# Air-driven magnetic rotary feedthrough for small vacuum ports

## Who needs it
Laboratories and builders of deposition equipment swing a light shutter in front of a source inside an ultra-high-vacuum chamber. They want to switch it with compressed air, with no wiring and no vacuum seal that wears out.

## What it must do
- Swing a shaft between two end positions, and stay at either one while the air is on. It needn't return if the air fails.
- Let the user set the swing anywhere from 10 to 160 degrees and trim zero by 5 degrees either way, without venting the chamber.
- Show the shaft's angle on the unit, true within 10 degrees.
- Deliver 0.08 N m at 5 bar, and a quarter turn in 0.2 s.
- Hold the shaft against 0.4 N m before slipping. A jammed shutter must break nothing.
- Hold the shaft still under 15 N of push or pull.

## What it fits
- CF16 port, ISO 3669: flange 34 mm, six M4 bolts on 27 mm, copper gasket 21.25 x 16 x 2 mm.
- Existing shutter arms: bore 6.35 mm, held by a set screw, a 1.6 mm pin or an M3 end screw. The tip stands 30 to 40 mm beyond the flange's face.
- Air: two 4 mm tubes from a 5/2 valve, dry, up to 7 bar.

## Surroundings
- Chamber pressure down to 1e-10 mbar.
- Bakeout at 200 °C. Whatever can't take this must come off without venting, with the shaft kept in place.
- Behind the flange's face: at most 155 mm long, and within 45 mm of the axis, tubes not counted.
- Any attitude, with no bracket. A hand may lean on it with 100 N, up to 90 mm behind the flange's face.

## Business
- 300 a year, middle price. Leak-tightness comes before cost.
- Made by a small precision machining shop and assembled by hand. There is no budget for moulds or dies.

## Design

## What the port and the bake dictate

Everything in vacuum has to enter through the flange, inside an 18.3 mm knife edge, so the inner magnets must be slim. Nothing facing the chamber may be greased, glued, plated with zinc or made of plastic. Whatever stays on the port bears 200 °C; I aim for 250.

The loads are:
- **Drive:** a unit giving 0.1 N m at 5 bar gives 0.14 N m at 7 bar.
- **Slip:** 0.4 N m at the shaft.
- **Thrust:** 15 N both ways.
- **Hand:** 100 N at 90 mm, which bends the neck behind the flange.
- **Stops:** needles are set by hand, so I size for 0.15 s a quarter turn. If the speed rises evenly, it ends at 21 rad/s.

## Four choices that fix the layout

| Choice | Taken | Other option | Why it loses |
|---|---|---|---|
| Magnet coupling | rings, one inside the other | two facing discs | a 12.5 mm disc has 123 mm² of face at about 4 mm radius; a 20 mm long ring has 785 mm² at 6 mm. The disc gives about a tenth of the torque |
| Vacuum wall | flange, neck and can from one bar | thin tube welded to a flange | less cutting, but seams in the chamber's wall |
| Air drive | bought vane actuator | rack and pinion | a 6 mm radius pinion needs only 17 mm of stroke and 13 N, so it fits, but we would make a rack, a pinion and sealed pistons |
| Stops | on the actuator's rear shaft | on the magnet rotor | setting them would mean opening the housing |

From the flange backwards come the neck, a shoulder for the housing, the can with its rotor, the actuator and the stops under a cap.

## 1.73 mm between the magnets

Six alternating poles sit on each side. From the inner magnets outward there are 0.03 mm of clearance, 0.35 of sleeve, 0.25 of running gap, 0.5 of can, 0.2 of running gap, 0.35 of liner and 0.05 of clearance: 1.73 mm. I estimate breakaway at about 0.5 N m, still to be tested. The magnets are samarium-cobalt, rated for 350 °C.

One atmosphere on the can makes a hoop stress of 0.1 x 7 / 0.5 = 1.4 MPa. Machining sets its wall, not pressure.

The inner magnets and their magnetic hub are welded into a capsule, 316L to 316L. The outer magnets lie in keyways, shut in by a liner and a keeper without glue, so they can stay on through a bake.

## Holding the shaft

Two dry-film bearings carry the shaft, their centres 66.5 mm apart. A wave spring behind the rear one is squeezed from 4.7 to 2.5 mm at 12 N/mm: 26 N, and 21 N with 0.45 mm of tolerance against it. It pushes both bearings toward a retaining ring in the flange, so 15 N either way doesn't shift the shaft.

The rotor's inner rings slide on the can with 0.02 mm of play. At 250 °C the 316L outgrows the bearing steel by 15 x 230 x 5.7e-6 = 0.02 mm, which just closes it.

## Stopping without breaking the actuator

A dowel in the rotor sits between two polyurethane jaws in the drive hub. The jaws cushion each stop and let the air drive pull straight off. Their funnel finds the dowel from about 12 degrees either way.

I estimate the rotor at 1.55e-5 kg m² and the jaws at 26 to 50 N/mm. The energy is ½ x 1.55e-5 x 21² = 3.4 mJ. The stiff case gives √(2 x 0.0034 x 50,000) = 18 N at 12.75 mm, or 0.24 N m. With the vane's 0.14 N m the stop lever takes about 0.4 N m.

The lever grips 6.5 mm of the flat, which is 1.31 mm from its middle to its edge. The peak pressure is 3 x 400 / (1.31² x 6.5) = 108 MPa. If the shaft is forced against a stop until the magnets slip at 0.5 N m, the vane's 0.14 adds to that: 3 x 640 / (1.31² x 6.5) = 172 MPa. The actuator's shaft yields at about 205, which a 4.6 mm grip would pass with 243.

The lever meets a clamped block at each end. One slides through 180 degrees, the other trims zero by 10 either way. At 2 kN of screw force and 0.15 friction, a block holds 2,000 x 0.15 x 6.2 mm = 1.9 N m.

## Getting at bolts, scale and bake

The gap between flange and shoulder is 26 mm, so an M4 x 20 bolt, 24 mm with its head, goes in from behind. The neck is 16 mm across and clears the bolt heads.

The scale is engraved on the rotor every 5 degrees, and read through a window against a line on the shoulder.

For a bake, one front screw moves to an axial hole in the shoulder and presses on the rotor. With the other two out, housing and actuator come off together, and the magnets hold the shaft.

## Who makes what

| Piece | Material | Process and what it asks |
|---|---|---|
| Body | 316L | turned from bar; straight bores with lead-ins, thin wall cut after the bore |
| Output shaft | 316L | turned, journals ground; run-outs at the shoulders |
| Rotor sleeve | 316L | turned, laser welded; close lips |
| Inner hub | 430 | turned, hexagon milled from its open end |
| Outer rotor | 430 | turned, keyways broached right through |
| Liner, keeper | 6061-T6 | turned |
| Drive hub | 7075-T6 | turned, fork milled, D hole broached |
| Buffers | polyurethane, 70 Shore A | laser-cut from 4 mm sheet; one outline |
| Housing | 6061-T6, anodised | turned from tube; round window ends |
| Adapter | 303 | turned, drilled, tapped |
| Stop ring | 42CrMo4 | turned; slots wider than the cutter |
| Lever, blocks | 42CrMo4 | milled, the lever's D hole broached; other inside corners round |
| Cap | PA12 | powder printed; at 300 a year a mould doesn't pay |

Bought: actuator, two speed controllers with 4 mm push-in elbows, their gaskets, bearings, magnets, a wave spring, rings, pins and screws.

## Order of assembly

1. Pin the hub to the shaft, lay on the magnets, push on the sleeve, weld and leak-test. Press on both bearings.
2. Lower the wave spring into the body, slide in the shaft and fit the retaining ring.
3. Fit dowel, keeper, rear bearing, magnets, liner and front bearing to the rotor. Slide it over the can and fit the circlip.
4. Build the air drive: controllers, adapter, hub with buffers, lever, stop ring, cap, housing.
5. With vane and scale at zero, slide the housing on to the shoulder and fit three screws.

## Check against the brief

| Target | Verdict |
|---|---|
| CF16 port, arms | met: 34 mm, six holes on 27; 6.35 mm shaft with flat, 1.6 mm hole and M3 thread, 35 mm out |
| Swing and zero | met: 0 to 180 degrees, ±10; air pressure keeps the lever on its block at either end |
| Angle within 10 degrees | to be tested up to the drive's 0.14 N m: the lag is about 5.4 degrees, plus half a tick, 2.5; missed under a load of 0.4 N m, where the lag is about 18. To ask the buyer: must the scale be true there too? That takes 0.4 / sin(3 x 7.5°) = 1.05 N m at breakaway, so magnets about twice as long, and the unit would pass 155 mm. With the vane's 0.14 they would press the lever's flat with 3 x 1,190 / (1.31² x 6.5) = 320 MPa, so the vane would need a thicker shaft too |
| 0.08 N m at 5 bar | to be tested: 0.1 from the actuator, less bearing friction |
| Slip above 0.4 N m | missed away from the stop, where the air gives way at about 0.14; toward a stop to be tested: the magnets should hold about 0.5, and the lever's flat then sees 172 MPa of 205, to be checked again with their measured breakaway. To ask the buyer: must the shaft also stand still away from the stop? At 5 bar that takes a vane four times as strong |
| Jammed shutter | met for the feedthrough: the vane stalls at 0.14 N m, less than its shaft bears at a stop |
| 15 N thrust | met: 21 N at the least |
| Quarter turn in 0.2 s | to be tested; stops sized for 0.15 s |
| Air, 7 bar, 4 mm tubes | met: actuator rated to 7 bar, controllers to 10 |
| 1e-10 mbar, 200 °C | to be tested; the air drive comes off for it by three screws |
| 155 mm long, 45 mm radius | met: 137.5 and 40.3, over cap and needle knobs |
| 100 N hand at 90 mm | met: the neck sees 8,250 N mm / 227 mm³ = 36 MPa, of 170; the unit's own weight, in any attitude and with no bracket, adds under 4, as even a solid steel bar of 39 x 130 mm weighs only 12 N; one front screw alone, levered about the far side of the ledge, would take 100 x 53.5 / 32.5 = 165 N of shear, 33 MPa |
| Middle price | not costed; parts, welding and assembly must be priced at 300 a year before release |

Weak spots I accept or must close:
- The stop load leaves out the drive hub and vane, which stop without a cushion, and the shutter, whose inertia adds to it through the magnets. At 0.055 s a quarter turn the flat would yield even without one, and nothing but the needle setting prevents that. Before release the load must be summed with all three, and each air line needs a fixed throttle, not in the model yet, that keeps a quarter turn from taking less than 0.15 s.
- The actuator's limits on kinetic energy and on side load (at the front 11 N steady, up to 18 N at a stop, 39 N if the shaft is forced against a stop until the magnets slip; at the rear, where the lever meets a block at about 6.7 mm radius, 60 N in a knock and 96 N if forced) must be confirmed by its maker, as must its rear screw circle of 22 mm.
- After a slip the poles catch 120 degrees away, and the scale is wrong until they are slipped back. The air's 0.14 N m can't do that, so a way to do it with the chamber shut has to be worked out.
- Without air only friction holds the shutter.
- The cap's snap tabs are short, so their strain and pull-off force need a test.

## Two answers to wait for

Release waits for the buyer's two answers, as they could change the vane and the magnets. The model that follows has neither the stronger vane nor the longer magnets.

design.py (build123d, millimetres) builds the pieces and their assembly, and ends with product, the parts list, where each made piece names the folder of its shop programs. Its other words: bodies: what moves as one, the first standing still; joins: how the copies of a body hold; joints: a tree, each at 0 in the pose drawn; after: joints that move first; holds_by: the pair that keeps a setting, or hand, or load; stops: copies that meet at the end of a range; couples: gears, screws, belts and cables; order: each copy with the way it comes from, and how far; show: about six seconds of the product at work; stands: false if it is held, hung or bolted down; mounted: what a wall, door or bench holds; part_of: the larger machine; yearly: how many are made in a year; spec: the ratings, loads, sizes and flows of such a product.

FILE: design.py
"""Pneumatic magnetic rotary feedthrough: CF16 flange, 1/4 inch shaft, swing set from 0 to 180 degrees."""
import math

from build123d import *


# Names that end in _Z are stations along the axis, from the flange's face toward the air side.
# Angles run about the axis from the window.

# Screws: pitch, clearance hole, cap head, countersunk head, key
PITCH = {2.5: 0.45, 3: 0.5}
CLEAR = {2.5: 2.7, 3: 3.2}
CAP_HEAD = {2.5: 4.5, 3: 5.5}
SUNK_HEAD = {2.5: 5.6, 3: 6.72}
KEY = {2.5: 2, 3: 2.5}
EDGE, LEAD = 0.4, 0.2  # chamfers on outer edges and on seats
RAMP = math.tan(math.radians(30))  # slope of lead-ins
PLAY, WIDE_PLAY = 0.04, 0.08  # come off a spigot's diameter
THIRDS = (0, 120, 240)

# Bearings: bore, outside, width
SHAFT_FRONT = (7, 13, 4)
SHAFT_REAR = (4, 9, 4)
ROTOR_FRONT = (15, 24, 5)  # 6802
ROTOR_REAR = (12, 21, 5)  # 6801

# Flange: CF16, ISO 3669
FLANGE_D, FLANGE_T = 34, 7.5
BOLT_D, BOLT_CIRCLE, BOLTS = 4.4, 27, 6
RECESS_D, RECESS_Z = 21.4, 1.2
KNIFE_D, KNIFE_Z, KNIFE_ANGLE, KNIFE_FOOT_D = 18.3, 0.65, 20, 17.7
LEAK_W, LEAK_DEEP = 1.5, 0.6  # grooves for helium testing

# Body: neck, shoulder and can
NECK_D, NECK_R = 16, 0.8
SHOULDER_D, SHOULDER_Z, SHOULDER_T = 33, 33.5, 6
LOCK_AT, LOCK_CIRCLE = -135, 27  # M3: a front screw put in here locks the rotor while the air drive is off
RADIAL_AT = (60, 180, 300)  # housing screws
RADIAL_DEEP = 7.5
FRONT_SCREW_Z = SHOULDER_Z + SHOULDER_T / 2
ABUT_D, ABUT_Z, FRONT_SEAT_Z = 17, 40.4, 40.5  # the front bearing floats clear of its abutment
CAN_D, REAR_SEAT_Z, BODY_L = 14, 70.5, 78
CAN_SEATS = ROTOR_FRONT[0] - PLAY / 2, ROTOR_REAR[0] - PLAY / 2  # the play closes at 250 C
CLIP_D, CLIP_W, CLIP_T = 11.5, 1.1, 1  # DIN 471 12 x 1
CLIP_Z = REAR_SEAT_Z + ROTOR_REAR[2]
BORE_D, BORE_Z = SHAFT_FRONT[1], 69  # H7
REAM, REAM_SHORT = 0.2, 0.5  # a blind bore ends at its drill's size
RING_Z, RING_D, RING_W, RING_T, RING_WALL = 1.9, 13.72, 0.7, 0.6, 1.14  # two-turn spiral ring
BEARING_Z = RING_Z + RING_T
WAVE_D, WAVE_BORE = 8.6, 6.8  # wave spring behind the rear bearing
WAVE_H, WAVE_FREE, WAVE_RATE = 2.5, 4.7, 12  # 26 N on both bearings, 21 to 32 over a stack of +-0.45
WAVE_Z = BORE_Z + SHAFT_REAR[2]
BORES = (BORE_D, BORE_D - REAM, BORE_Z), (SHAFT_REAR[1], SHAFT_REAR[1] - REAM, WAVE_Z + WAVE_H)

# Output shaft
SHAFT_D, SHAFT_OUT = 6.35, 35  # 1/4 inch
TIP_FLAT_L, TIP_FLAT_DEEP, CROSS_D = 10, 0.7, 1.6
TIP_THREAD, TIP_DRILL = 4, 6  # depths of the M3 end hole
COLLAR_D, STEM_D = 8, 5
JOURNALS = SHAFT_FRONT[0] + 0.002, SHAFT_REAR[0] + 0.002  # ground to the low end of k5, as the fit tightens in a bake
RUNOUT_W, RUNOUT_DEEP = 0.7, 0.15  # for the wheel, at each journal's shoulder
CENTRE_DEEP = 1.3  # centre hole in the rear end
PIN_D, PIN_L, PIN_WALL = 2, 10, 0.4  # ISO 8752, through hub and stem
SHAFT_AT = -60

# Magnetic coupling: six alternating poles, about 0.5 N m at breakaway and 4 degrees of lag at 0.1 N m
POLES, MAGNET_Z, MAGNET_L = 6, 47, 20
POLE_AT = range(0, 360, 360 // POLES)
MAGNET_GAP, INNER_GAP, END_GAP = 0.05, 0.03, 0.1
BOSS_D, BOSS_L, HEX_AF = 11.5, 6, 7.5
HUB_Z, HUB_L = MAGNET_Z - BOSS_L, BOSS_L + MAGNET_L
PIN_Z = HUB_Z + BOSS_L / 2
OUTER_W, OUTER_T = 6, 2.4
LINER_BORE, LINER_D, LINER_L = CAN_D + 0.4, 15.1, 24
OUTER_R = LINER_D / 2 + MAGNET_GAP
KEYWAY_W, KEYWAY_R = OUTER_W + 2 * MAGNET_GAP, OUTER_R + OUTER_T

# Capsule: the sleeve is welded to the shaft at both ends, 316L to 316L; the 430 hub inside is free to grow less
SLEEVE_D, SLEEVE_BORE, SLEEVE_END = 12.5, 11.8, 1.1
LID_T, LID_SPIGOT = 1, 1.5  # the shaft's disc that shuts the sleeve
SLEEVE_Z = HUB_Z - LID_SPIGOT
SLEEVE_L = LID_SPIGOT + HUB_L + 2 * END_GAP + SLEEVE_END

# Outer rotor and its scale: it has no glue or plastic, and stays on the can through a bake
ROTOR_D, ROTOR_Z = 30, 40
ROTOR_L, ROTOR_BORE = CLIP_Z - ROTOR_Z, 18.5
ROTOR_SEATS = ROTOR_FRONT[1] - 0.01, ROTOR_REAR[1] - 0.01  # M7; rings and rotor grow alike
WAIST_D, WAIST_FROM, WAIST_TO = 25, 16, 28  # for low inertia
LINER_Z, KEEPER_Z = FRONT_SEAT_Z + ROTOR_FRONT[2], MAGNET_Z + MAGNET_L + END_GAP
LINER_T, KEEPER_T = MAGNET_Z - END_GAP - LINER_Z, REAR_SEAT_Z - KEEPER_Z
RIM_W, RIM_H = 1, 0.4  # liner and keeper touch only the bearings' outer rings
DOG_D, DOG_L, DOG_R, DOG_HOLE, DOG_DEEP = 2.5, 14, 12.75, 2.49, 6  # dowel, pressed into the rear face
SWING, TICK_STEP, LONG_EVERY = 180, 5, 30
TICK_W, TICK_DEEP, TICK_L, LONG_TICK_L = 0.24, 0.15, 3, 4.5
TICKS = [(-a, TICK_L if a % LONG_EVERY else LONG_TICK_L) for a in range(0, SWING + 1, TICK_STEP)]

# Housing
HOUSING_D, HOUSING_L = 39, 64
WINDOW_Z, WINDOW_L, WINDOW_W = 46, 16.5, 8
REAR_SCREW_Z, REAR_PROUD = 94.3, 0.4
LEDGE_D, LEDGE_L = 31, 1  # seats on the back of the body's shoulder

# Vane actuator
ACTUATOR_D, ACTUATOR_Z, ACTUATOR_L, SEAM = 29, 93, 15, 12.7
PILOT_D, PILOT_L, BACK_BOSS_L = 9, 3, 1
SPINDLE_D, SPINDLE_FRONT, SPINDLE_FLAT, SPINDLE_BACK = 4, 14, 9, 8
FLAT_DEEP, FLAT_AT = 0.5, 120  # the flats face the ports at half swing
MOUNT_CIRCLE, MOUNT_DEEP, MOUNT_AT = 24, 6, 90  # three M3 in its front
BACK_CIRCLE, BACK_AT = 22, 30  # three M2.5 in its back
PORT_AT, PORT_FROM, PORT_R, PORT_DEEP = (-125, -175), 9.5, 14, 3.5  # M3 x 0.5, radial
BACK_Z = ACTUATOR_Z + ACTUATOR_L

# Drive hub and adapter
DRIVE_Z = ACTUATOR_Z - SPINDLE_FRONT
DRIVE_D, DRIVE_T, DRIVE_BOSS_D, SET_SCREW_FROM = 31, 4, 14, 6.5
DRIVE_L = SPINDLE_FLAT  # its D hole stops at the end of the shaft's flat
SET_SCREW_AT = FLAT_AT + 180  # it presses flat on flat
BUFFER_W, BUFFER_T, HORN_L, HORN_W, FUNNEL_L = 2.5, 4, 3, 2, 4  # the funnel finds the dog within 12 degrees either way
FORK_W, FORK_R, FORK_CORNER = DOG_D + 2 * BUFFER_W, 8, 2.2
ADAPTER_D, ADAPTER_T, CUP_D = 35, 3.5, 29.3
ADAPTER_Z = ACTUATOR_Z - ADAPTER_T
ADAPTER_L = SHOULDER_Z + HOUSING_L - ADAPTER_Z

# Stop unit: behind the buffers it takes under 0.4 N m at 7 bar and 0.15 s per 90 degrees, ending at 21 rad/s
STOP_D, STOP_L, STOP_BORE = 26.4, 10.5, 17.5
WEB_FROM, WEB_HOLE = 8, 5
SLOT_R, TRIM = 6.2, 10
LEVER_D, LEVER_R, LEVER_T, LEVER_ANGLE = 7, 8.3, 6.5, 30
BLOCK_IN, BLOCK_OUT, BLOCK_T, BLOCK_ANGLE = 3.8, 8.65, 6.8, 60
CORNER_R, ROOT_R, HEEL_R = 0.3, 2.3, 2
BLOCK_OFF = (LEVER_ANGLE + BLOCK_ANGLE) / 2
BLOCK_AT = (FLAT_AT - BLOCK_OFF, FLAT_AT + SWING + BLOCK_OFF)
SLOTS = ((BLOCK_AT[0] - TRIM, 2 * TRIM), (BLOCK_AT[1] - SWING, SWING))  # start and sweep

# Cap: it pulls off with about 30 N, for setting the stops
CAP_L, CAP_WALL, NOSE_D, NOSE_L = 14.5, 1, 17.5, 15
NOTCH_FROM, NOTCH_W, NOTCH_DEEP = 11.2, 5.3, 5
SLIT_FROM, SLIT_L, SLIT_W, TAB_W, TAB_SLIT = 4.1, 3.4, 0.6, 3.6, 1
CAP_GAP = 0.3
BARB, BARB_FROM, CATCH_DEEP = 0.3, 6.1, 0.4  # each tab reaches into a groove round the stop ring
CATCH_FROM = BARB_FROM + BARB - CATCH_DEEP

# Speed controller: heights from its seat, lengths from its stem
VALVE_D, VALVE_H, VALVE_AF, VALVE_HEX_H, STUD_L = 9, 11, 7, 14.5, 2.5
SOCKET_D, SOCKET_H, SOCKET_L, TUBE_D = 8.8, 6.3, 18.5, 4  # push-in, 4 mm tube
NUT_D, NUT_H, NUT_T = 7.5, 15.5, 1.8
NEEDLE_D, KNOB_D, KNOB_T, KNOB_H = 4, 6, 2.6, 26.2
AIRWAY_D, SEAT_H, NEEDLE_LIFT, NEEDLE_PITCH = 1.2, 4, 4, 0.5
TAPER_D, TAPER_TIP, TAPER_L = 1.18, 0.9, 3  # the needle's point meters in the airway
GASKET_D, GASKET_T = 5.5, 0.8
GLAND_H, GLAND_D, GLAND_W, CORD = 12.6, 2.4, 1.3, 1  # the needle's O-ring

AXIS_H = PORT_R + KNOB_H + 0.1
UP = (Align.CENTER, Align.CENTER, Align.MIN)
OUTWARD = (Align.MIN, Align.CENTER, Align.MIN)
CUT = Mode.SUBTRACT


def disc(d, start, end, mode=Mode.ADD):
    with Locations((0, 0, start)):
        Cylinder(d / 2, end - start, align=UP, mode=mode)


def ramp(d, z, to_d, way, mode=Mode.ADD):
    """A lead-in from diameter d at z to another diameter, further up (way 1) or down (-1)."""
    with Locations(Pos(Z=z) * Rot(X=90 - 90 * way)):
        Cone(d / 2, to_d / 2, abs(d - to_d) / 2 / RAMP, align=UP, mode=mode)


def rims(builder, *circles):
    """The round edges at each (diameter, height)."""
    return [e for e in builder.edges().filter_by(GeomType.CIRCLE) for d, z in circles
            if abs(2 * e.radius - d) < 1e-3 and (e.arc_center - Vector(0, 0, z)).length < 1e-3]


def polar(r, angle):
    return r * math.cos(math.radians(angle)), r * math.sin(math.radians(angle))


def radial(angle, r, z):
    """A place on a round face, its z pointing outward and its x toward the flange."""
    return Rot(Z=angle) * Pos(r, 0, z) * Rot(Y=90)


def sector(r, angle):
    with BuildSketch() as wedge:
        Polygon((0, 0), polar(2 * r, -angle / 2), polar(2 * r, angle / 2), align=None)
        Circle(r, mode=Mode.INTERSECT)
    return wedge.sketch


def tick(d, angle, z):
    """Section of an engraved line on a diameter."""
    with BuildSketch(Plane.XY.offset(z)) as vee:
        Polygon((d / 2 - TICK_DEEP, 0), (d / 2 + TICK_DEEP, -TICK_W), (d / 2 + TICK_DEEP, TICK_W), align=None, rotation=angle)
    return vee.sketch


def d_hole():
    """Fits either end of the vane shaft."""
    with BuildSketch() as hole:
        Circle((SPINDLE_D + PLAY / 2) / 2)
        split(bisect_by=Plane.YZ.offset((SPINDLE_D + PLAY) / 2 - FLAT_DEEP), keep=Keep.BOTTOM)
    return hole.sketch


def catch(deep, z, high):
    """Section of the cap's barbs and of their groove: a ramp on the way on, 45 degrees on the way off."""
    r = STOP_D / 2 - deep
    with BuildSketch(Plane.XZ) as vee:
        Polygon((r, z), (r + high, z - high / RAMP), (r + high, z + high), align=None)
    return vee.sketch


def make_body():
    back, spigot = SHOULDER_Z + SHOULDER_T, SHOULDER_D - PLAY
    front, rear = CAN_SEATS
    seat_end = FRONT_SEAT_Z + ROTOR_FRONT[2]
    with BuildPart() as body:
        disc(FLANGE_D, 0, FLANGE_T)
        disc(NECK_D, FLANGE_T, SHOULDER_Z)
        disc(spigot, SHOULDER_Z, back)
        disc(ABUT_D, back, ABUT_Z)
        disc(front, ABUT_Z, seat_end)
        disc(CAN_D, seat_end, REAR_SEAT_Z - EDGE / RAMP)
        ramp(CAN_D - 2 * EDGE, REAR_SEAT_Z, CAN_D, -1)
        disc(rear, REAR_SEAT_Z, CLIP_Z)
        disc(CLIP_D, CLIP_Z, CLIP_Z + CLIP_W)
        disc(rear, CLIP_Z + CLIP_W, BODY_L)
        fillet(rims(body, (NECK_D, FLANGE_T), (NECK_D, SHOULDER_Z)), NECK_R)
        chamfer(rims(body, (FLANGE_D, 0), (FLANGE_D, FLANGE_T), (rear, BODY_L)), EDGE)
        chamfer(rims(body, (spigot, SHOULDER_Z), (spigot, back), (front, seat_end)), LEAD)
        with BuildSketch(Plane.XZ):  # gasket recess and knife edge
            root = (RECESS_D / 2, KNIFE_Z + (RECESS_D - KNIFE_D) / 2 * math.tan(math.radians(KNIFE_ANGLE)))
            Polygon((0, 0), (RECESS_D / 2, 0), root, (KNIFE_D / 2, KNIFE_Z), (KNIFE_FOOT_D / 2, RECESS_Z), (0, RECESS_Z), align=None)
        revolve(axis=Axis.Z, mode=CUT)
        for d, drilled, floor in BORES:
            disc(drilled, 0, floor, CUT)
            disc(d, 0, floor - REAM_SHORT, CUT)
        ramp(BORE_D + 2 * LEAD, RECESS_Z, BORE_D, 1, CUT)
        chamfer(rims(body, (SHAFT_REAR[1], BORE_Z)), EDGE)
        disc(RING_D, RING_Z, RING_Z + RING_W, CUT)
        with PolarLocations(BOLT_CIRCLE / 2, BOLTS):
            disc(BOLT_D, 0, FLANGE_T, CUT)
        Box(LEAK_W, FLANGE_D, LEAK_DEEP, align=UP, mode=CUT)
        with Locations(polar(LOCK_CIRCLE / 2, LOCK_AT)):
            disc(3, SHOULDER_Z, back, CUT)
        with Locations(*[radial(a, SHOULDER_D / 2, FRONT_SCREW_Z) for a in RADIAL_AT]):
            Hole(3 / 2, RADIAL_DEEP)
        extrude(tick(spigot, 0, FRONT_SCREW_Z), SHOULDER_T / 2, mode=CUT)  # index line
    return body.part


def make_shaft():
    collar = BEARING_Z + SHAFT_FRONT[2]
    front, rear = JOURNALS
    with BuildPart() as shaft:
        disc(SHAFT_D, -SHAFT_OUT, BEARING_Z)
        disc(front, BEARING_Z, collar - RUNOUT_W)
        disc(SHAFT_FRONT[0] - 2 * RUNOUT_DEEP, collar - RUNOUT_W, collar)
        disc(COLLAR_D, collar, SLEEVE_Z - LID_T)
        disc(SLEEVE_D, SLEEVE_Z - LID_T, SLEEVE_Z)
        disc(SLEEVE_BORE - PLAY, SLEEVE_Z, HUB_Z)
        disc(STEM_D - PLAY, HUB_Z, BORE_Z)
        disc(SHAFT_REAR[0] - 2 * RUNOUT_DEEP, BORE_Z, BORE_Z + RUNOUT_W)
        disc(rear, BORE_Z + RUNOUT_W, WAVE_Z)
        chamfer(rims(shaft, (SHAFT_D, -SHAFT_OUT)), EDGE)
        chamfer(rims(shaft, (rear, WAVE_Z), (SLEEVE_BORE - PLAY, HUB_Z)), LEAD)
        with Locations((0, 0, BEARING_Z - EDGE)):  # lead-in for the bearing
            Cone(SHAFT_D / 2, front / 2, EDGE, align=UP)
        with Locations((0, 0, WAVE_Z - CENTRE_DEEP)):
            Cone(0, CENTRE_DEEP * math.tan(math.radians(30)), CENTRE_DEEP, align=UP, mode=CUT)
        with Locations((SHAFT_D / 2 - TIP_FLAT_DEEP, 0, -SHAFT_OUT)):
            Box(SHAFT_D, SHAFT_D, TIP_FLAT_L, align=OUTWARD, mode=CUT)
        with Locations(radial(0, 0, PIN_Z)):
            Hole(PIN_D / 2)
        disc(3, -SHAFT_OUT, TIP_THREAD - SHAFT_OUT, CUT)
        disc(3 - PITCH[3], -SHAFT_OUT, TIP_DRILL - SHAFT_OUT, CUT)
        with Locations(radial(0, 0, TIP_FLAT_L / 2 - SHAFT_OUT)):  # takes a pin and vents the end hole
            Hole(CROSS_D / 2)
    return shaft.part


def make_inner_hub():
    with BuildPart() as hub:
        disc(BOSS_D, 0, BOSS_L)
        with BuildSketch(Plane.XY.offset(BOSS_L)):
            RegularPolygon(HEX_AF / 2, POLES, major_radius=False, rotation=180 / POLES)
        extrude(amount=MAGNET_L)
        Hole(STEM_D / 2)
        chamfer(rims(hub, (BOSS_D, 0), (STEM_D, 0)), EDGE)
        with Locations(radial(0, 0, PIN_Z - HUB_Z)):
            Hole(PIN_D / 2)
    return hub.part


def make_sleeve():
    with BuildPart() as sleeve:
        disc(SLEEVE_D, 0, SLEEVE_L)
        disc(SLEEVE_BORE, 0, SLEEVE_L - SLEEVE_END, CUT)
        Hole(STEM_D / 2)
    return sleeve.part


def make_outer_rotor():
    front, rear = ROTOR_SEATS
    with BuildPart() as rotor:
        disc(ROTOR_D, 0, WAIST_FROM)
        disc(WAIST_D, WAIST_FROM, WAIST_TO)
        disc(ROTOR_D, WAIST_TO, ROTOR_L)
        Hole(ROTOR_BORE / 2)
        disc(front, 0, LINER_Z + LINER_T - ROTOR_Z, CUT)
        disc(rear, KEEPER_Z - ROTOR_Z, ROTOR_L, CUT)
        chamfer(rims(rotor, (ROTOR_D, 0), (ROTOR_D, ROTOR_L), (front, 0), (rear, ROTOR_L)), LEAD)
        with PolarLocations(0, POLES):  # keyways for the magnets
            Box(KEYWAY_R, KEYWAY_W, ROTOR_L, align=OUTWARD, mode=CUT)
        with Locations((DOG_R, 0)):
            disc(DOG_D - REAM, ROTOR_L - DOG_DEEP - REAM_SHORT, ROTOR_L, CUT)
            disc(DOG_HOLE, ROTOR_L - DOG_DEEP, ROTOR_L, CUT)
        for angle, length in TICKS:
            extrude(tick(ROTOR_D, angle, 0), length, mode=CUT)
    return rotor.part


def make_liner():
    """Shuts the outer magnets into their keyways and keeps them off the can."""
    with BuildPart() as liner:
        disc(ROTOR_FRONT[1] - WIDE_PLAY, 0, LINER_T)
        disc(LINER_D, LINER_T, LINER_L)
        Hole(LINER_BORE / 2)
        disc(ROTOR_FRONT[1] - 2 * RIM_W, 0, RIM_H, CUT)
        ramp(LINER_BORE + 2 * LEAD, RIM_H, LINER_BORE, 1, CUT)
    return liner.part


def make_keeper():
    """The outer magnets' end stop."""
    with BuildPart() as keeper:
        disc(ROTOR_REAR[1] - WIDE_PLAY, 0, KEEPER_T)
        Hole(OUTER_R)
        disc(ROTOR_REAR[1] - 2 * RIM_W, KEEPER_T - RIM_H, KEEPER_T, CUT)
    return keeper.part


def make_drive_hub():
    with BuildPart() as hub:
        disc(DRIVE_D, 0, DRIVE_T)
        disc(DRIVE_BOSS_D, DRIVE_T, DRIVE_L)
        chamfer(rims(hub, (DRIVE_D, 0), (DRIVE_D, DRIVE_T), (DRIVE_BOSS_D, DRIVE_L)), EDGE)
        extrude(Rot(Z=FLAT_AT) * d_hole(), DRIVE_L, mode=CUT)
        with BuildSketch(), Locations((FORK_R, 0)):
            RectangleRounded(DRIVE_D, FORK_W, FORK_CORNER, align=(Align.MIN, Align.CENTER))
        extrude(amount=DRIVE_T, mode=CUT)
        with Locations(radial(SET_SCREW_AT, DRIVE_BOSS_D / 2, SET_SCREW_FROM)):
            Hole(3 / 2, DRIVE_BOSS_D / 2)
    return hub.part


def make_buffer():
    """One of two jaws of 70 Shore A that line the hub's fork. The dog can slide radially between them, and sinks in 0.5 at a stop."""
    face, back = DOG_D / 2, FORK_W / 2
    with BuildPart() as buffer:
        with BuildSketch():
            Polygon((face, FUNNEL_L - HORN_L), (back, -HORN_L), (back + HORN_W, -HORN_L), (back + HORN_W, 0), (back, 0),
                    (back, DRIVE_T), (face, DRIVE_T), align=None)
        extrude(amount=BUFFER_T / 2, both=True)
    return buffer.part


def make_housing():
    r = HOUSING_D / 2
    with BuildPart() as housing:
        disc(HOUSING_D, 0, HOUSING_L)
        Hole(LEDGE_D / 2)
        disc(SHOULDER_D, 0, SHOULDER_T, CUT)
        ramp(LEDGE_D, SHOULDER_T + LEDGE_L, SHOULDER_D, 1, CUT)
        disc(SHOULDER_D, SHOULDER_T + LEDGE_L + (SHOULDER_D - LEDGE_D) / 2 / RAMP, HOUSING_L, CUT)
        disc(ADAPTER_D, HOUSING_L - ADAPTER_L, HOUSING_L, CUT)
        chamfer(rims(housing, (HOUSING_D, 0), (HOUSING_D, HOUSING_L), (SHOULDER_D, 0), (LEDGE_D, SHOULDER_T), (ADAPTER_D, HOUSING_L)), LEAD)
        with BuildSketch(radial(0, 0, WINDOW_Z - SHOULDER_Z)):
            SlotOverall(WINDOW_L, WINDOW_W)
        extrude(amount=r, mode=CUT)
        with Locations(*[radial(a, r, FRONT_SCREW_Z - SHOULDER_Z) for a in RADIAL_AT]):
            Hole(CLEAR[3] / 2, r)
        with Locations(*[radial(a, r, REAR_SCREW_Z - SHOULDER_Z) for a in RADIAL_AT]):
            CounterSinkHole(CLEAR[2.5] / 2, SUNK_HEAD[2.5] / 2 - REAR_PROUD, r, 90)
    return housing.part


def make_adapter():
    with BuildPart() as adapter:
        disc(ADAPTER_D - WIDE_PLAY, 0, ADAPTER_L)
        chamfer(rims(adapter, (ADAPTER_D - WIDE_PLAY, 0)), EDGE)
        disc(CUP_D, ADAPTER_T, ADAPTER_L, CUT)
        Hole(PILOT_D / 2)
        with PolarLocations(MOUNT_CIRCLE / 2, 3, MOUNT_AT), Locations(Rot(X=180)):
            CounterSinkHole(CLEAR[3] / 2, SUNK_HEAD[3] / 2, ADAPTER_T, 90)
        with Locations(*[radial(a, ADAPTER_D / 2, REAR_SCREW_Z - ADAPTER_Z) for a in RADIAL_AT]):
            Hole(2.5 / 2, 5)
    return adapter.part


def make_stop_ring():
    with BuildPart() as ring:
        disc(STOP_D, 0, STOP_L)
        chamfer(rims(ring, (STOP_D, STOP_L)), LEAD)
        disc(STOP_BORE, 0, WEB_FROM, CUT)
        Hole(WEB_HOLE / 2)
        revolve(catch(CATCH_DEEP, CATCH_FROM, 1), Axis.Z, mode=CUT)
        with BuildSketch():  # the paths of both clamp screws
            for start, sweep in SLOTS:
                with BuildLine(mode=Mode.PRIVATE):
                    path = CenterArc((0, 0), SLOT_R, start, sweep)
                SlotArc(path, CLEAR[2.5])
        extrude(amount=STOP_L, mode=CUT)
        with PolarLocations(BACK_CIRCLE / 2, 3, BACK_AT):
            Hole(CLEAR[2.5] / 2)
    return ring.part


def make_stop_lever():
    with BuildPart() as lever:
        with BuildSketch() as outline:
            Circle(LEVER_D / 2)
            add(sector(LEVER_R, LEVER_ANGLE))
            fillet(outline.vertices().group_by(Axis.X)[-1], CORNER_R)
            fillet([v for v in outline.vertices() if 0 < v.X < LEVER_D / 2], ROOT_R)
        extrude(amount=LEVER_T)
        extrude(d_hole(), LEVER_T, mode=CUT)
    return lever.part


def make_stop_block():
    with BuildPart() as block:
        with BuildSketch() as outline:
            add(sector(BLOCK_OUT, BLOCK_ANGLE))
            fillet([v for v in outline.vertices() if abs(v.Y) > 1], CORNER_R)
            Circle(BLOCK_IN, mode=CUT)
            fillet(outline.vertices().group_by(Axis.X)[0], HEEL_R)
        extrude(amount=BLOCK_T)
        with Locations((SLOT_R, 0)):
            Hole(2.5 / 2)
    return block.part


def make_cap():
    inside, top, over_heads = ACTUATOR_D / 2 - CAP_WALL, CAP_L + NOSE_L, CAP_L - CAP_WALL
    tab_angle = math.degrees(TAB_W / inside)
    with BuildPart() as cap:
        disc(ACTUATOR_D, CAP_GAP, CAP_L)
        disc(NOSE_D, CAP_L, top)
        fillet(rims(cap, (ACTUATOR_D, CAP_L), (NOSE_D, CAP_L), (NOSE_D, top)), 0.6)
        disc(2 * inside, 0, STOP_L, CUT)
        disc(STOP_BORE + 2 * CAP_GAP, 0, over_heads, CUT)
        disc(NOSE_D - 2 * CAP_WALL, 0, top - CAP_WALL, CUT)
        with PolarLocations(0, 3, BACK_AT), Locations((0, 0, STOP_L)):  # pockets, in which the ring screws' heads key the cap
            Box(inside, NOTCH_W, over_heads - STOP_L, align=OUTWARD, mode=CUT)
        with BuildSketch(Plane.XY.offset(NOTCH_FROM)), PolarLocations(ACTUATOR_D / 2, 3, BACK_AT):
            SlotOverall(2 * NOTCH_DEEP, NOTCH_W)
        extrude(amount=CAP_L, mode=CUT)
        for a in THIRDS:  # barbs
            revolve(Rot(Z=MOUNT_AT + a - tab_angle / 2) * catch(BARB, BARB_FROM, BARB + 2 * CAP_GAP), Axis.Z, tab_angle)
        with PolarLocations(inside - 1, 3, BACK_AT), Locations((0, -NOTCH_W / 2, SLIT_FROM), (0, NOTCH_W / 2, SLIT_FROM)):
            Box(3, SLIT_W, SLIT_L, align=OUTWARD, mode=CUT)
        with BuildSketch(*[radial(MOUNT_AT + a, inside - 1, SLIT_FROM) for a in THIRDS]):  # snap tabs
            Rectangle(SLIT_L, TAB_W + 2 * TAB_SLIT, align=(Align.MAX, Align.CENTER))
            Rectangle(SLIT_L - TAB_SLIT, TAB_W, align=(Align.MAX, Align.CENTER), mode=CUT)
        extrude(amount=3, mode=CUT)
    return cap.part


# Bought parts

def make_inner_magnet():
    """Six of them close into a ring round the hexagon."""
    with BuildPart() as magnet:
        with BuildSketch():
            add(sector(SLEEVE_BORE / 2 - INNER_GAP, 360 / POLES - 0.5))
            split(bisect_by=Plane.YZ.offset(HEX_AF / 2))
        extrude(amount=MAGNET_L)
    return magnet.part


def make_outer_magnet():
    with BuildPart() as magnet:
        Box(OUTER_T, OUTER_W, MAGNET_L, align=OUTWARD)
    return magnet.part


def make_actuator():
    with BuildPart() as actuator:
        disc(ACTUATOR_D, 0, ACTUATOR_L)
        disc(PILOT_D - PLAY, -PILOT_L, ACTUATOR_L + BACK_BOSS_L)
        chamfer(rims(actuator, (ACTUATOR_D, 0), (ACTUATOR_D, ACTUATOR_L)), LEAD)
        with Locations((0, 0, SEAM)):  # joint of its halves
            Torus(ACTUATOR_D / 2, 0.1, mode=CUT)
        Hole((SPINDLE_D + PLAY) / 2)
        with PolarLocations(MOUNT_CIRCLE / 2, 3, MOUNT_AT):
            disc(3, 0, MOUNT_DEEP, CUT)
        with PolarLocations(BACK_CIRCLE / 2, 3, BACK_AT):
            disc(2.5, ACTUATOR_L - MOUNT_DEEP, ACTUATOR_L, CUT)
        with Locations(*[radial(a, PORT_R, PORT_FROM) for a in PORT_AT]):
            disc(6, 0, 1, CUT)
            Hole(3 / 2, PORT_DEEP)
    return actuator.part


def make_vane_shaft():
    """The vane, its chambers and their seals are inside the actuator as sold."""
    flat = SPINDLE_D / 2 - FLAT_DEEP
    with BuildPart() as shaft:
        disc(SPINDLE_D - PLAY / 2, -SPINDLE_FRONT, ACTUATOR_L + SPINDLE_BACK)
        with Locations((flat, 0, -SPINDLE_FRONT), (flat, 0, ACTUATOR_L + BACK_BOSS_L + LEAD)):
            Box(SPINDLE_D, SPINDLE_D, SPINDLE_FLAT, align=OUTWARD, mode=CUT)
    return shaft.part


def make_controller():
    with BuildPart() as valve:
        disc(3, -STUD_L, GASKET_T)
        disc(VALVE_D, GASKET_T, VALVE_H)
        with BuildSketch(Plane.XY.offset(VALVE_H)):
            RegularPolygon(VALVE_AF / 2, 6, major_radius=False)
        extrude(amount=VALVE_HEX_H - VALVE_H)
        disc(6, VALVE_HEX_H, NUT_H)
        with BuildSketch(Plane.XY.offset(SOCKET_H)):  # elbow, socket and release collar
            r = SOCKET_D / 2
            Polygon((0, 0), (0, r - 1), (-8, r - 1), (-9, r), (3 - SOCKET_L, r), (3 - SOCKET_L, r - 0.6),
                    (1.4 - SOCKET_L, r - 0.6), (1.4 - SOCKET_L, r), (0.5 - SOCKET_L, r), (-SOCKET_L, r - 0.5), (-SOCKET_L, 0), align=None)
        revolve(axis=Axis((0, 0, SOCKET_H), (1, 0, 0)))
        with Locations(radial(180, SOCKET_L, SOCKET_H)):
            CounterBoreHole(AIRWAY_D, TUBE_D / 2, 13, SOCKET_L)
        disc(NEEDLE_D, SEAT_H, KNOB_H, CUT)
        Hole(AIRWAY_D / 2)
    return valve.part


def make_lock_nut():
    with BuildPart() as nut:
        disc(NUT_D, 0, NUT_T)
        chamfer(rims(nut, (NUT_D, 0), (NUT_D, NUT_T)), EDGE)
        Hole(NEEDLE_D / 2)
    return nut.part


def make_needle():
    with BuildPart() as needle:
        with Locations((0, 0, SEAT_H + NEEDLE_LIFT - TAPER_L)):
            Cone(TAPER_TIP / 2, TAPER_D / 2, TAPER_L, align=UP)
        disc(NEEDLE_D, SEAT_H + NEEDLE_LIFT, GLAND_H - GLAND_W / 2)
        disc(GLAND_D, GLAND_H - GLAND_W / 2, GLAND_H + GLAND_W / 2)
        disc(NEEDLE_D, GLAND_H + GLAND_W / 2, KNOB_H)
        disc(KNOB_D, KNOB_H - KNOB_T, KNOB_H)
        chamfer(rims(needle, (KNOB_D, KNOB_H), (KNOB_D, KNOB_H - KNOB_T)), EDGE)
    return needle.part


def make_needle_seal():
    with BuildPart() as seal:
        Torus((NEEDLE_D + GLAND_D) / 4, CORD / 2)
    return seal.part


def make_port_gasket():
    with BuildPart() as gasket:
        disc(GASKET_D, 0, GASKET_T)
        Hole(3 / 2)
    return gasket.part


def make_inner_ring(bore, outside, width):
    section = (outside - bore) / 2
    with BuildPart() as ring:
        disc(bore + 0.6 * section, 0, width)
        Hole(bore / 2)
        chamfer(rims(ring, (bore, 0), (bore, width)), 0.3 if bore > 10 else 0.15)
        with Locations((0, 0, width / 2)):  # raceway
            Torus((bore + section) / 2, 0.28 * section + 0.01, mode=CUT)
    return ring.part


def make_outer_ring(bore, outside, width, balls=0):
    """With its shields, or open with its balls."""
    section = (outside - bore) / 2
    with BuildPart() as ring:
        disc(outside, 0, width)
        chamfer(rims(ring, (outside, 0), (outside, width)), 0.3 if bore > 10 else 0.15)
        Hole(outside / 2 - (0.3 if balls else 0.68) * section)
        if balls:
            with Locations((0, 0, width / 2)), PolarLocations((bore + section) / 2, balls):
                Sphere(0.28 * section)
    return ring.part


def make_retaining_ring():
    wire, gap = RING_T / 2 - 0.02, 3
    with BuildPart() as ring:
        disc(RING_D, 0, wire)
        disc(RING_D, RING_T - wire, RING_T)
        Box(RING_D, gap, RING_T, align=OUTWARD, mode=CUT)
        with BuildSketch(Plane.YZ):  # the step from one turn to the other
            Polygon((-gap / 2, 0), (gap / 2, RING_T - wire), (gap / 2, RING_T), (-gap / 2, wire), align=None)
        extrude(amount=RING_D / 2)
        disc(RING_D, 0, RING_T, Mode.INTERSECT)
        Hole(RING_D / 2 - RING_WALL)
    return ring.part


def make_wave_spring():
    with BuildPart() as spring:
        disc(WAVE_D, 0, WAVE_H)
        Hole(WAVE_BORE / 2)
    return spring.part


def make_circlip():
    r, lug, gap = CLIP_D / 2, 3.3, 3.3
    with BuildPart() as clip:
        with BuildSketch():
            with Locations((0, 0.4)):
                Circle(r + 1.4)
            Rectangle(gap + 2 * lug, r + lug, align=(Align.CENTER, Align.MAX))
            Circle(r + lug, mode=Mode.INTERSECT)
            Circle(r, mode=CUT)
            Rectangle(gap, 2 * r, align=(Align.CENTER, Align.MAX), mode=CUT)
            with Locations(polar(r + lug / 2, -64), polar(r + lug / 2, -116)):
                Circle(1.7 / 2, mode=CUT)
        extrude(amount=CLIP_T)
    return clip.part


def make_hub_pin():
    with BuildPart() as pin:
        Cylinder(PIN_D / 2, PIN_L)
        chamfer(pin.edges().filter_by(GeomType.CIRCLE), PIN_WALL / 2)
        Hole(PIN_D / 2 - PIN_WALL)
        with Locations((0, -PIN_D / 2)):  # slit, in the line of the load
            Box(0.24, PIN_D, PIN_L, mode=CUT)
    return pin.part


def make_dog():
    with BuildPart() as dowel:
        disc(DOG_D, 0, DOG_L)
        chamfer(rims(dowel, (DOG_D, 0), (DOG_D, DOG_L)), 0.3)
    return dowel.part


def make_screw(d, length, head):
    """ISO 4762 "cap", ISO 10642 "sunk" or ISO 4026 "set" screw."""
    top, key = {"cap": (d, KEY[d]), "sunk": (0, KEY[d] - 0.5), "set": (0, d / 2)}[head]
    with BuildPart() as screw:
        disc(d, -length, 0)
        chamfer(rims(screw, (d, -length)), 0.12 * d)
        if head == "cap":
            disc(CAP_HEAD[d], 0, d)
            chamfer(rims(screw, (CAP_HEAD[d], d)), 0.1 * d)
        if head == "sunk":
            Cone(d / 2, SUNK_HEAD[d] / 2, (SUNK_HEAD[d] - d) / 2, align=(Align.CENTER, Align.CENTER, Align.MAX))
        with BuildSketch(Plane.XY.offset(top)):
            RegularPolygon(key / 2, 6, major_radius=False)
        extrude(amount=-0.55 * d, mode=CUT)
    return screw.part


def at(z, angle=0):
    """A station on the product's axis."""
    return Plane((0, 0, AXIS_H), x_dir=(0, 0, 1), z_dir=(-1, 0, 0)).location * Pos(Z=z) * Rot(Z=angle)

PORTS = [at(ACTUATOR_Z) * radial(a, PORT_R, PORT_FROM) for a in PORT_AT]

if __name__ == "__main__":
    inner_magnet, outer_magnet, stop_block = make_inner_magnet(), make_outer_magnet(), make_stop_block()
    controller, needle, needle_seal, port_gasket = make_controller(), make_needle(), make_needle_seal(), make_port_gasket()
    buffer, lock_nut = make_buffer(), make_lock_nut()
    front_screw, rear_screw, mount_screw = make_screw(3, 8, "cap"), make_screw(2.5, 5, "sunk"), make_screw(3, 8, "sunk")
    ring_screw, clamp_screw = make_screw(2.5, 16, "cap"), make_screw(2.5, 6, "cap")
    assembly = Compound(children=[
        at(0) * make_body(),  # Body-1
        at(0, SHAFT_AT) * make_shaft(),  # Output shaft-1
        at(HUB_Z, SHAFT_AT) * make_inner_hub(),  # Inner hub-1
        *[at(MAGNET_Z, a) * inner_magnet for a in POLE_AT],  # Inner magnet
        at(SLEEVE_Z) * make_sleeve(),  # Rotor sleeve-1
        at(0) * radial(SHAFT_AT, 0, PIN_Z) * make_hub_pin(),  # Hub pin-1
        at(BEARING_Z) * make_inner_ring(*SHAFT_FRONT),  # Front shaft bearing inner-1
        at(BEARING_Z) * make_outer_ring(*SHAFT_FRONT, balls=12),  # Front shaft bearing outer-1
        at(BORE_Z) * make_inner_ring(*SHAFT_REAR),  # Rear shaft bearing inner-1
        at(BORE_Z) * make_outer_ring(*SHAFT_REAR, balls=9),  # Rear shaft bearing outer-1
        at(WAVE_Z) * make_wave_spring(),  # Wave spring-1
        at(RING_Z) * make_retaining_ring(),  # Retaining ring-1
        at(ROTOR_Z) * make_outer_rotor(),  # Outer rotor-1
        *[at(MAGNET_Z, a) * Pos(X=OUTER_R) * outer_magnet for a in POLE_AT],  # Outer magnet
        at(LINER_Z) * make_liner(),  # Magnet liner-1
        at(KEEPER_Z) * make_keeper(),  # Magnet keeper-1
        at(FRONT_SEAT_Z) * make_inner_ring(*ROTOR_FRONT),  # Front rotor bearing inner-1
        at(FRONT_SEAT_Z) * make_outer_ring(*ROTOR_FRONT),  # Front rotor bearing outer-1
        at(REAR_SEAT_Z) * make_inner_ring(*ROTOR_REAR),  # Rear rotor bearing inner-1
        at(REAR_SEAT_Z) * make_outer_ring(*ROTOR_REAR),  # Rear rotor bearing outer-1
        at(CLIP_Z) * make_circlip(),  # Circlip-1
        at(ROTOR_Z + ROTOR_L - DOG_DEEP) * Pos(X=DOG_R) * make_dog(),  # Drive dog-1
        at(DRIVE_Z) * make_drive_hub(),  # Drive hub-1
        at(DRIVE_Z) * radial(SET_SCREW_AT, DRIVE_BOSS_D / 2, SET_SCREW_FROM) * make_screw(3, 5, "set"),  # Drive set screw-1
        *[at(DRIVE_Z) * Pos(X=DOG_R) * Rot(Z=a) * Rot(X=90) * buffer for a in (90, -90)],  # Drive buffer
        at(SHOULDER_Z) * make_housing(),  # Housing-1
        *[at(0) * radial(a, HOUSING_D / 2, FRONT_SCREW_Z) * front_screw for a in RADIAL_AT],  # Front screw
        *[at(0) * radial(a, HOUSING_D / 2 + REAR_PROUD, REAR_SCREW_Z) * rear_screw for a in RADIAL_AT],  # Rear screw
        at(ADAPTER_Z) * make_adapter(),  # Adapter-1
        *[at(ADAPTER_Z, MOUNT_AT + a) * Pos(X=MOUNT_CIRCLE / 2) * Rot(X=180) * mount_screw for a in THIRDS],  # Actuator screw
        at(ACTUATOR_Z) * make_actuator(),  # Actuator-1
        at(ACTUATOR_Z, FLAT_AT) * make_vane_shaft(),  # Vane shaft-1
        *[port * controller for port in PORTS],  # Speed controller
        *[port * needle for port in PORTS],  # Needle
        *[port * Pos(Z=NUT_H) * lock_nut for port in PORTS],  # Lock nut
        *[port * Pos(Z=GLAND_H) * needle_seal for port in PORTS],  # Needle seal
        *[port * port_gasket for port in PORTS],  # Port gasket
        at(BACK_Z + BACK_BOSS_L + LEAD, FLAT_AT) * make_stop_lever(),  # Stop lever-1
        at(BACK_Z) * make_stop_ring(),  # Stop ring-1
        *[at(BACK_Z + WEB_FROM - BLOCK_T, a) * stop_block for a in BLOCK_AT],  # Stop block
        *[at(BACK_Z + STOP_L, a) * Pos(X=SLOT_R) * clamp_screw for a in BLOCK_AT],  # Clamp screw
        *[at(BACK_Z + STOP_L, BACK_AT + a) * Pos(X=BACK_CIRCLE / 2) * ring_screw for a in THIRDS],  # Ring screw
        at(BACK_Z) * make_cap(),  # Cap-1
    ])


def copies(name, count):
    return [f"{name}-{i + 1}" for i in range(count)]


def rings(bearing):
    return [f"{bearing} bearing inner-1", f"{bearing} bearing outer-1"]


def point(place, x=0, z=0):
    return list((place * Pos(x, 0, z)).position)


def outward(angle):
    return [0, *polar(1, angle)[::-1]]


def put(names, way, travel):
    return {"put": names, "from": way, "travel": travel}


def thread(d, place, start, end, male=False):
    return {"male": male, "d": d, "pitch": PITCH.get(d, NEEDLE_PITCH), "from": point(place, z=start), "to": point(place, z=end)}


def made(folder, material, finish):
    return {"folder": folder, "material": material, "finish": finish}


FRONT, REAR = [1, 0, 0], [-1, 0, 0]
SHUT = -360 * NEEDLE_LIFT / NEEDLE_PITCH
NUT_RUN = round(360 * (KNOB_H - KNOB_T - NUT_H - NUT_T) / NEEDLE_PITCH)
SPRINGY = {"material": "stainless spring steel 301", "finish": "stainless steel", "flexible": True}
STAINLESS = {"material": "stainless steel 316", "finish": "stainless steel"}
VANE = "pneumatic vane actuator size 10, double shaft, 270 degrees, 0.1 N m at 5 bar, 2 to 7 bar"
THROTTLE = "meter-out speed controller elbow M3, 4 mm push-in tube, 10 bar"
DRY = "ball bearing {} x {} x {}, C5, open, stainless rings, silicon nitride balls, tungsten disulphide film"
HOT = "ball bearing {} x {} x {}, C4, shielded, heat-stabilised stainless rings, PFPE grease, 260 C"

product = {
    "name": "Pneumatic magnetic rotary feedthrough, CF16",
    "yearly": 300,
    "pieces": {
        "Body": made("body", "stainless steel 316L", "stainless steel"),
        "Output shaft": made("shaft", "stainless steel 316L", "stainless steel"),
        "Inner hub": made("inner_hub", "stainless steel 430", "stainless steel"),
        "Rotor sleeve": made("sleeve", "stainless steel 316L", "stainless steel"),
        "Outer rotor": made("outer_rotor", "stainless steel 430", "stainless steel"),
        "Magnet liner": made("liner", "aluminium 6061-T6", "aluminium"),
        "Magnet keeper": made("keeper", "aluminium 6061-T6", "aluminium"),
        "Drive buffer": made("buffer", "rubber PU", "black rubber"),
        "Drive hub": made("drive_hub", "aluminium 7075-T6", "aluminium"),
        "Housing": made("housing", "aluminium 6061-T6", "anodised aluminium"),
        "Adapter": made("adapter", "stainless steel 303", "stainless steel"),
        "Stop ring": made("stop_ring", "alloy steel 42CrMo4", "blackened steel"),
        "Stop lever": made("stop_lever", "alloy steel 42CrMo4", "blackened steel"),
        "Stop block": made("stop_block", "alloy steel 42CrMo4", "blackened steel"),
        "Cap": made("cap", "PA12", "#303030 plastic"),
        "Inner magnet": {"bought": "SmCo segment magnet 20 x 5.8 x 2.1, 350 C", "material": "magnet SmCo", "finish": "steel", "grams": 1.7},
        "Outer magnet": {"bought": "SmCo block magnet 20 x 6 x 2.4, 350 C", "material": "magnet SmCo", "finish": "steel", "grams": 2.4},
        **{f"{name} bearing {ring}": {"bought": bought, "material": "stainless steel 440C", "finish": "stainless steel"}
           for name, bought in (("Front shaft", DRY.format(*SHAFT_FRONT)), ("Rear shaft", DRY.format(*SHAFT_REAR)),
                                ("Front rotor", HOT.format(*ROTOR_FRONT)), ("Rear rotor", HOT.format(*ROTOR_REAR))) for ring in ("inner", "outer")},
        "Wave spring": {"bought": f"crest-to-crest wave spring {WAVE_D} x {WAVE_BORE}, free length {WAVE_FREE}, {WAVE_RATE} N/mm", **SPRINGY},
        "Drive dog": {"bought": "hardened dowel pin 2.5 m6 x 14, stainless, ISO 8734", "material": "stainless steel 420", "finish": "stainless steel"},
        "Retaining ring": {"bought": "spiral retaining ring for a bore, 13 x 0.6, groove 13.72 x 0.7", **SPRINGY},
        "Hub pin": {"bought": "slotted spring pin ISO 8752 2 x 10, heavy duty, 2.82 kN", **SPRINGY},
        "Circlip": {"bought": "shaft circlip DIN 471 12 x 1, groove 11.5 x 1.1", **SPRINGY},
        "Actuator": {"bought": VANE, "material": "aluminium", "finish": "#303030 paint", "grams": 27, "threads": [
            *[thread(3, Pos(*polar(MOUNT_CIRCLE / 2, MOUNT_AT + a)), 0, MOUNT_DEEP) for a in THIRDS],
            *[thread(2.5, Pos(*polar(BACK_CIRCLE / 2, BACK_AT + a), ACTUATOR_L), 0, -MOUNT_DEEP) for a in THIRDS],
            *[thread(3, radial(a, PORT_R, PORT_FROM), 0, -PORT_DEEP) for a in PORT_AT]]},
        "Vane shaft": {"bought": VANE, **STAINLESS, "grams": 5},
        "Speed controller": {"bought": THROTTLE, "material": "brass", "finish": "nickel", "grams": 6, "threads": [
            thread(3, Pos(), 0, -STUD_L, male=True), thread(NEEDLE_D, Pos(), NUT_H, GLAND_H + GLAND_W / 2)]},
        "Needle": {"bought": THROTTLE, "material": "brass", "finish": "nickel", "grams": 2, "threads": [
            thread(NEEDLE_D, Pos(), KNOB_H - KNOB_T, GLAND_H + GLAND_W / 2, male=True)]},
        "Lock nut": {"bought": THROTTLE, "material": "brass", "finish": "nickel", "threads": [thread(NEEDLE_D, Pos(), NUT_T, 0)]},
        "Needle seal": {"bought": THROTTLE, "material": "rubber NBR", "finish": "black rubber"},
        "Port gasket": {"bought": "sealing washer M3, 3 x 5.5 x 0.8", "material": "PA6", "finish": "grey plastic"},
        **{name: {"bought": size, **STAINLESS} for name, size in {
            "Front screw": "ISO4762 M3x8", "Rear screw": "ISO10642 M2.5x5", "Actuator screw": "ISO10642 M3x8"}.items()},
        **{name: {"bought": size, "finish": "blackened steel"} for name, size in {  # class 12.9; the set screw 45H
            "Drive set screw": "ISO4026 M3x5", "Clamp screw": "ISO4762 M2.5x6", "Ring screw": "ISO4762 M2.5x16"}.items()},
    },
    "bodies": {
        "frame": ["Body-1"],
        # Hub and rotor turn as one but for the buffers' give, about 2 degrees at a knock
        "drive": ["Vane shaft-1", "Stop lever-1", "Drive hub-1", "Drive set screw-1", "Drive dog-1", "Outer rotor-1",
                  *copies("Drive buffer", 2), *copies("Outer magnet", POLES), "Magnet liner-1", "Magnet keeper-1",
                  "Front rotor bearing outer-1", "Rear rotor bearing outer-1"],
        "output": ["Output shaft-1", "Inner hub-1", "Rotor sleeve-1", "Hub pin-1", *copies("Inner magnet", POLES),
                   "Front shaft bearing inner-1", "Rear shaft bearing inner-1"],
        "zero stop": ["Stop block-1", "Clamp screw-1"],
        "end stop": ["Stop block-2", "Clamp screw-2"],
        "needle 1": ["Needle-1", "Needle seal-1"],
        "needle 2": ["Needle-2", "Needle seal-2"],
        "nut 1": ["Lock nut-1"],
        "nut 2": ["Lock nut-2"],
    },
    "joins": [
        ["Rotor sleeve-1", "Output shaft-1", "weld"],  # two helium-tight seams by pulsed laser, with no arc
        *[[magnet, "Inner hub-1", "magnet"] for magnet in copies("Inner magnet", POLES)],
        *[[magnet, "Outer rotor-1", "magnet"] for magnet in copies("Outer magnet", POLES)],
        *[[f"{end} shaft bearing inner-1", "Output shaft-1", "press"] for end in ("Front", "Rear")],
        *[["Hub pin-1", piece, "press"] for piece in ("Inner hub-1", "Output shaft-1")],  # 2.4 across before it is driven in
        *[[piece, "Outer rotor-1", "press"] for piece in ("Front rotor bearing outer-1", "Rear rotor bearing outer-1", "Drive dog-1")],
        *[[jaw, "Drive hub-1", "glue"] for jaw in copies("Drive buffer", 2)],
        ["Stop lever-1", "Vane shaft-1", "glue"],  # retaining compound takes up the D hole's play
        ["Cap-1", "Stop ring-1", "snap"],
    ],
    "joints": [
        {"name": "swing", "type": "hinge", "on": "frame", "moves": "drive", "at": point(at(MAGNET_Z)), "axis": REAR,
         "range": [0, SWING], "holds_by": "load"},  # air pressure holds it on either stop
        {"name": "shaft", "type": "hinge", "on": "frame", "moves": "output", "at": point(at(BEARING_Z)), "axis": REAR},
        {"name": "set angle", "type": "hinge", "on": "frame", "moves": "end stop", "at": point(at(BACK_Z + WEB_FROM)), "axis": REAR,
         "range": [-SWING, 0], "holds_by": ["Clamp screw-2", "Stop ring-1"]},
        {"name": "set zero", "type": "hinge", "on": "frame", "moves": "zero stop", "at": point(at(BACK_Z + WEB_FROM)), "axis": REAR,
         "range": [-TRIM, TRIM], "after": {"swing": SWING / 2}, "holds_by": ["Clamp screw-1", "Stop ring-1"]},
        *[{"name": f"lock {i}", "type": "screw", "on": f"needle {i}", "moves": f"nut {i}", "at": point(port), "axis": outward(a),
           "pitch": NEEDLE_PITCH, "range": [0, NUT_RUN]} for i, port, a in zip((1, 2), PORTS, PORT_AT)],
        *[{"name": f"speed {i}", "type": "screw", "on": "frame", "moves": f"needle {i}", "at": point(port), "axis": outward(a),
           "pitch": NEEDLE_PITCH, "range": [SHUT, 0], "after": {f"lock {i}": NUT_RUN}, "holds_by": [f"Lock nut-{i}", f"Speed controller-{i}"]}
          for i, port, a in zip((1, 2), PORTS, PORT_AT)],
    ],
    "stops": [
        {"joint": "swing", "at": 0, "between": ["Stop lever-1", "Stop block-1"]},
        {"joint": "swing", "at": SWING, "between": ["Stop lever-1", "Stop block-2"]},
    ],
    # The magnets don't mesh or touch: they pull through the can's wall, lag under load and slip at breakaway
    "couples": [{"follows": "shaft", "drive": "swing", "ratio": 1, "between": ["Inner magnet-1", "Outer magnet-1"]}],
    "order": [  # front screws take molybdenum disulphide paste, clamp screws nothing, all others threadlocker
        {"group": "spindle", "steps": [
            {"put": ["Output shaft-1"]},
            put(["Inner hub-1"], REAR, 40),
            put(["Hub pin-1"], outward(SHAFT_AT), 15),
            *[put([magnet], outward(a), 10) for magnet, a in zip(copies("Inner magnet", POLES), POLE_AT)],
            put(["Rotor sleeve-1"], REAR, 40),
            put(rings("Rear shaft"), REAR, 10),
            put(rings("Front shaft"), FRONT, 45)]},
        {"group": "rotor", "steps": [
            {"put": ["Outer rotor-1"]},
            put(["Drive dog-1"], REAR, 10),
            put(["Magnet keeper-1"], REAR, 20),
            put(rings("Rear rotor"), REAR, 20),
            put(copies("Outer magnet", POLES), FRONT, 30),
            put(["Magnet liner-1"], FRONT, 35),
            put(rings("Front rotor"), FRONT, 10)]},
        {"group": "stops", "steps": [
            {"put": ["Stop ring-1"]},
            put(copies("Stop block", 2), FRONT, 10),
            put(copies("Clamp screw", 2), REAR, 12)]},
        *[{"group": f"controller {i}", "steps": [  # as supplied
            {"put": [f"Speed controller-{i}", f"Needle-{i}", f"Needle seal-{i}", f"Lock nut-{i}"]},
            put([f"Port gasket-{i}"], outward(a + 180), 10)]} for i, a in enumerate(PORT_AT, 1)],
        {"group": "fork", "steps": [
            {"put": ["Drive hub-1"]},
            put(copies("Drive buffer", 2), FRONT, 10)]},
        {"group": "air drive", "steps": [
            {"put": ["Actuator-1", "Vane shaft-1"]},
            *[put([f"@controller {i}"], outward(a), 10) for i, a in enumerate(PORT_AT, 1)],
            put(["Adapter-1"], FRONT, 20),
            put(copies("Actuator screw", 3), FRONT, 20),
            put(["@fork"], FRONT, 15),
            put(["Drive set screw-1"], outward(SET_SCREW_AT), 20),
            put(["Stop lever-1"], REAR, 20),
            put(["@stops"], REAR, 20),
            put(copies("Ring screw", 3), REAR, 20),
            put(["Cap-1"], REAR, 20),
            put(["Housing-1"], FRONT, 30),
            *[put([screw], outward(a), 10) for screw, a in zip(copies("Rear screw", 3), RADIAL_AT)]]},
        {"put": ["Body-1"]},
        put(["Wave spring-1"], FRONT, 80),  # down a guide rod
        put(["@spindle"], FRONT, 80),
        put(["Retaining ring-1"], FRONT, 40),
        put(["@rotor"], REAR, 45),
        put(["Circlip-1"], REAR, 10),
        put(["@air drive"], REAR, 60),  # with the vane on its zero stop and the scale at zero
        *[put([screw], outward(a), 12) for screw, a in zip(copies("Front screw", 3), RADIAL_AT)],
    ],
    "show": [
        {"move": {"swing": SWING}, "seconds": 1.5},
        {"move": {"swing": 0}, "seconds": 1.5},
        {"move": {"set angle": -90}, "seconds": 0.6},
        {"move": {"swing": 90}, "seconds": 1},
        {"move": {"swing": 0}, "seconds": 1},
        {"move": {"set angle": 0}, "seconds": 0.4},
    ],
    "stands": False,
    "mounted": ["Body-1"],
    "part_of": "vacuum chamber",
    "spec": {
        "mates": [["Body-1", "CF16 flange", point(at(0)), FRONT], ["Output shaft-1", "M3"]],
        "vacuum": ["Body-1", "Output shaft-1", "Rotor sleeve-1", "Wave spring-1", "Retaining ring-1", *rings("Front shaft"), *rings("Rear shaft")],
        "mbar": 1e-11,
        "bar": 7, "range_c": [5, 60],  # of the air drive
        "bake_c": 250,  # with the magnets on; housing and actuator come off as one, by the three front screws
        "size": [172, None, None],
        "work": [{"drive": "swing", "by": "fluid", "out": "shaft", "travel": SWING, "newtons": 80, "rated": 100}],
        "loads": [{"on": "Output shaft-1", "newtons": 20, "way": REAR, "at": point(at(-SHAFT_OUT))},
                  {"on": "Housing-1", "newtons": 150, "way": [0, 0, -1], "at": point(at(REAR_SCREW_Z), HOUSING_D / 2)},  # a hand leans on it
                  {"joint": "swing", "newton_metres": 0.64}, {"joint": "shaft", "newton_metres": 0.45},
                  {"in": "Body-1", "bar": 1}],  # the atmosphere presses from outside
        # The exhaust; supply air runs the other way and passes the needle by a check seal
        "flows": [{"of": "air", "bar": 7, "in": point(port, 0, 0.5 - STUD_L), "out": point(port, 1 - SOCKET_L, SOCKET_H),
                   "open": {f"speed {i}": 0}, "shut": {f"speed {i}": SHUT}, "bore": AIRWAY_D} for i, port in enumerate(PORTS, 1)],
    },
}
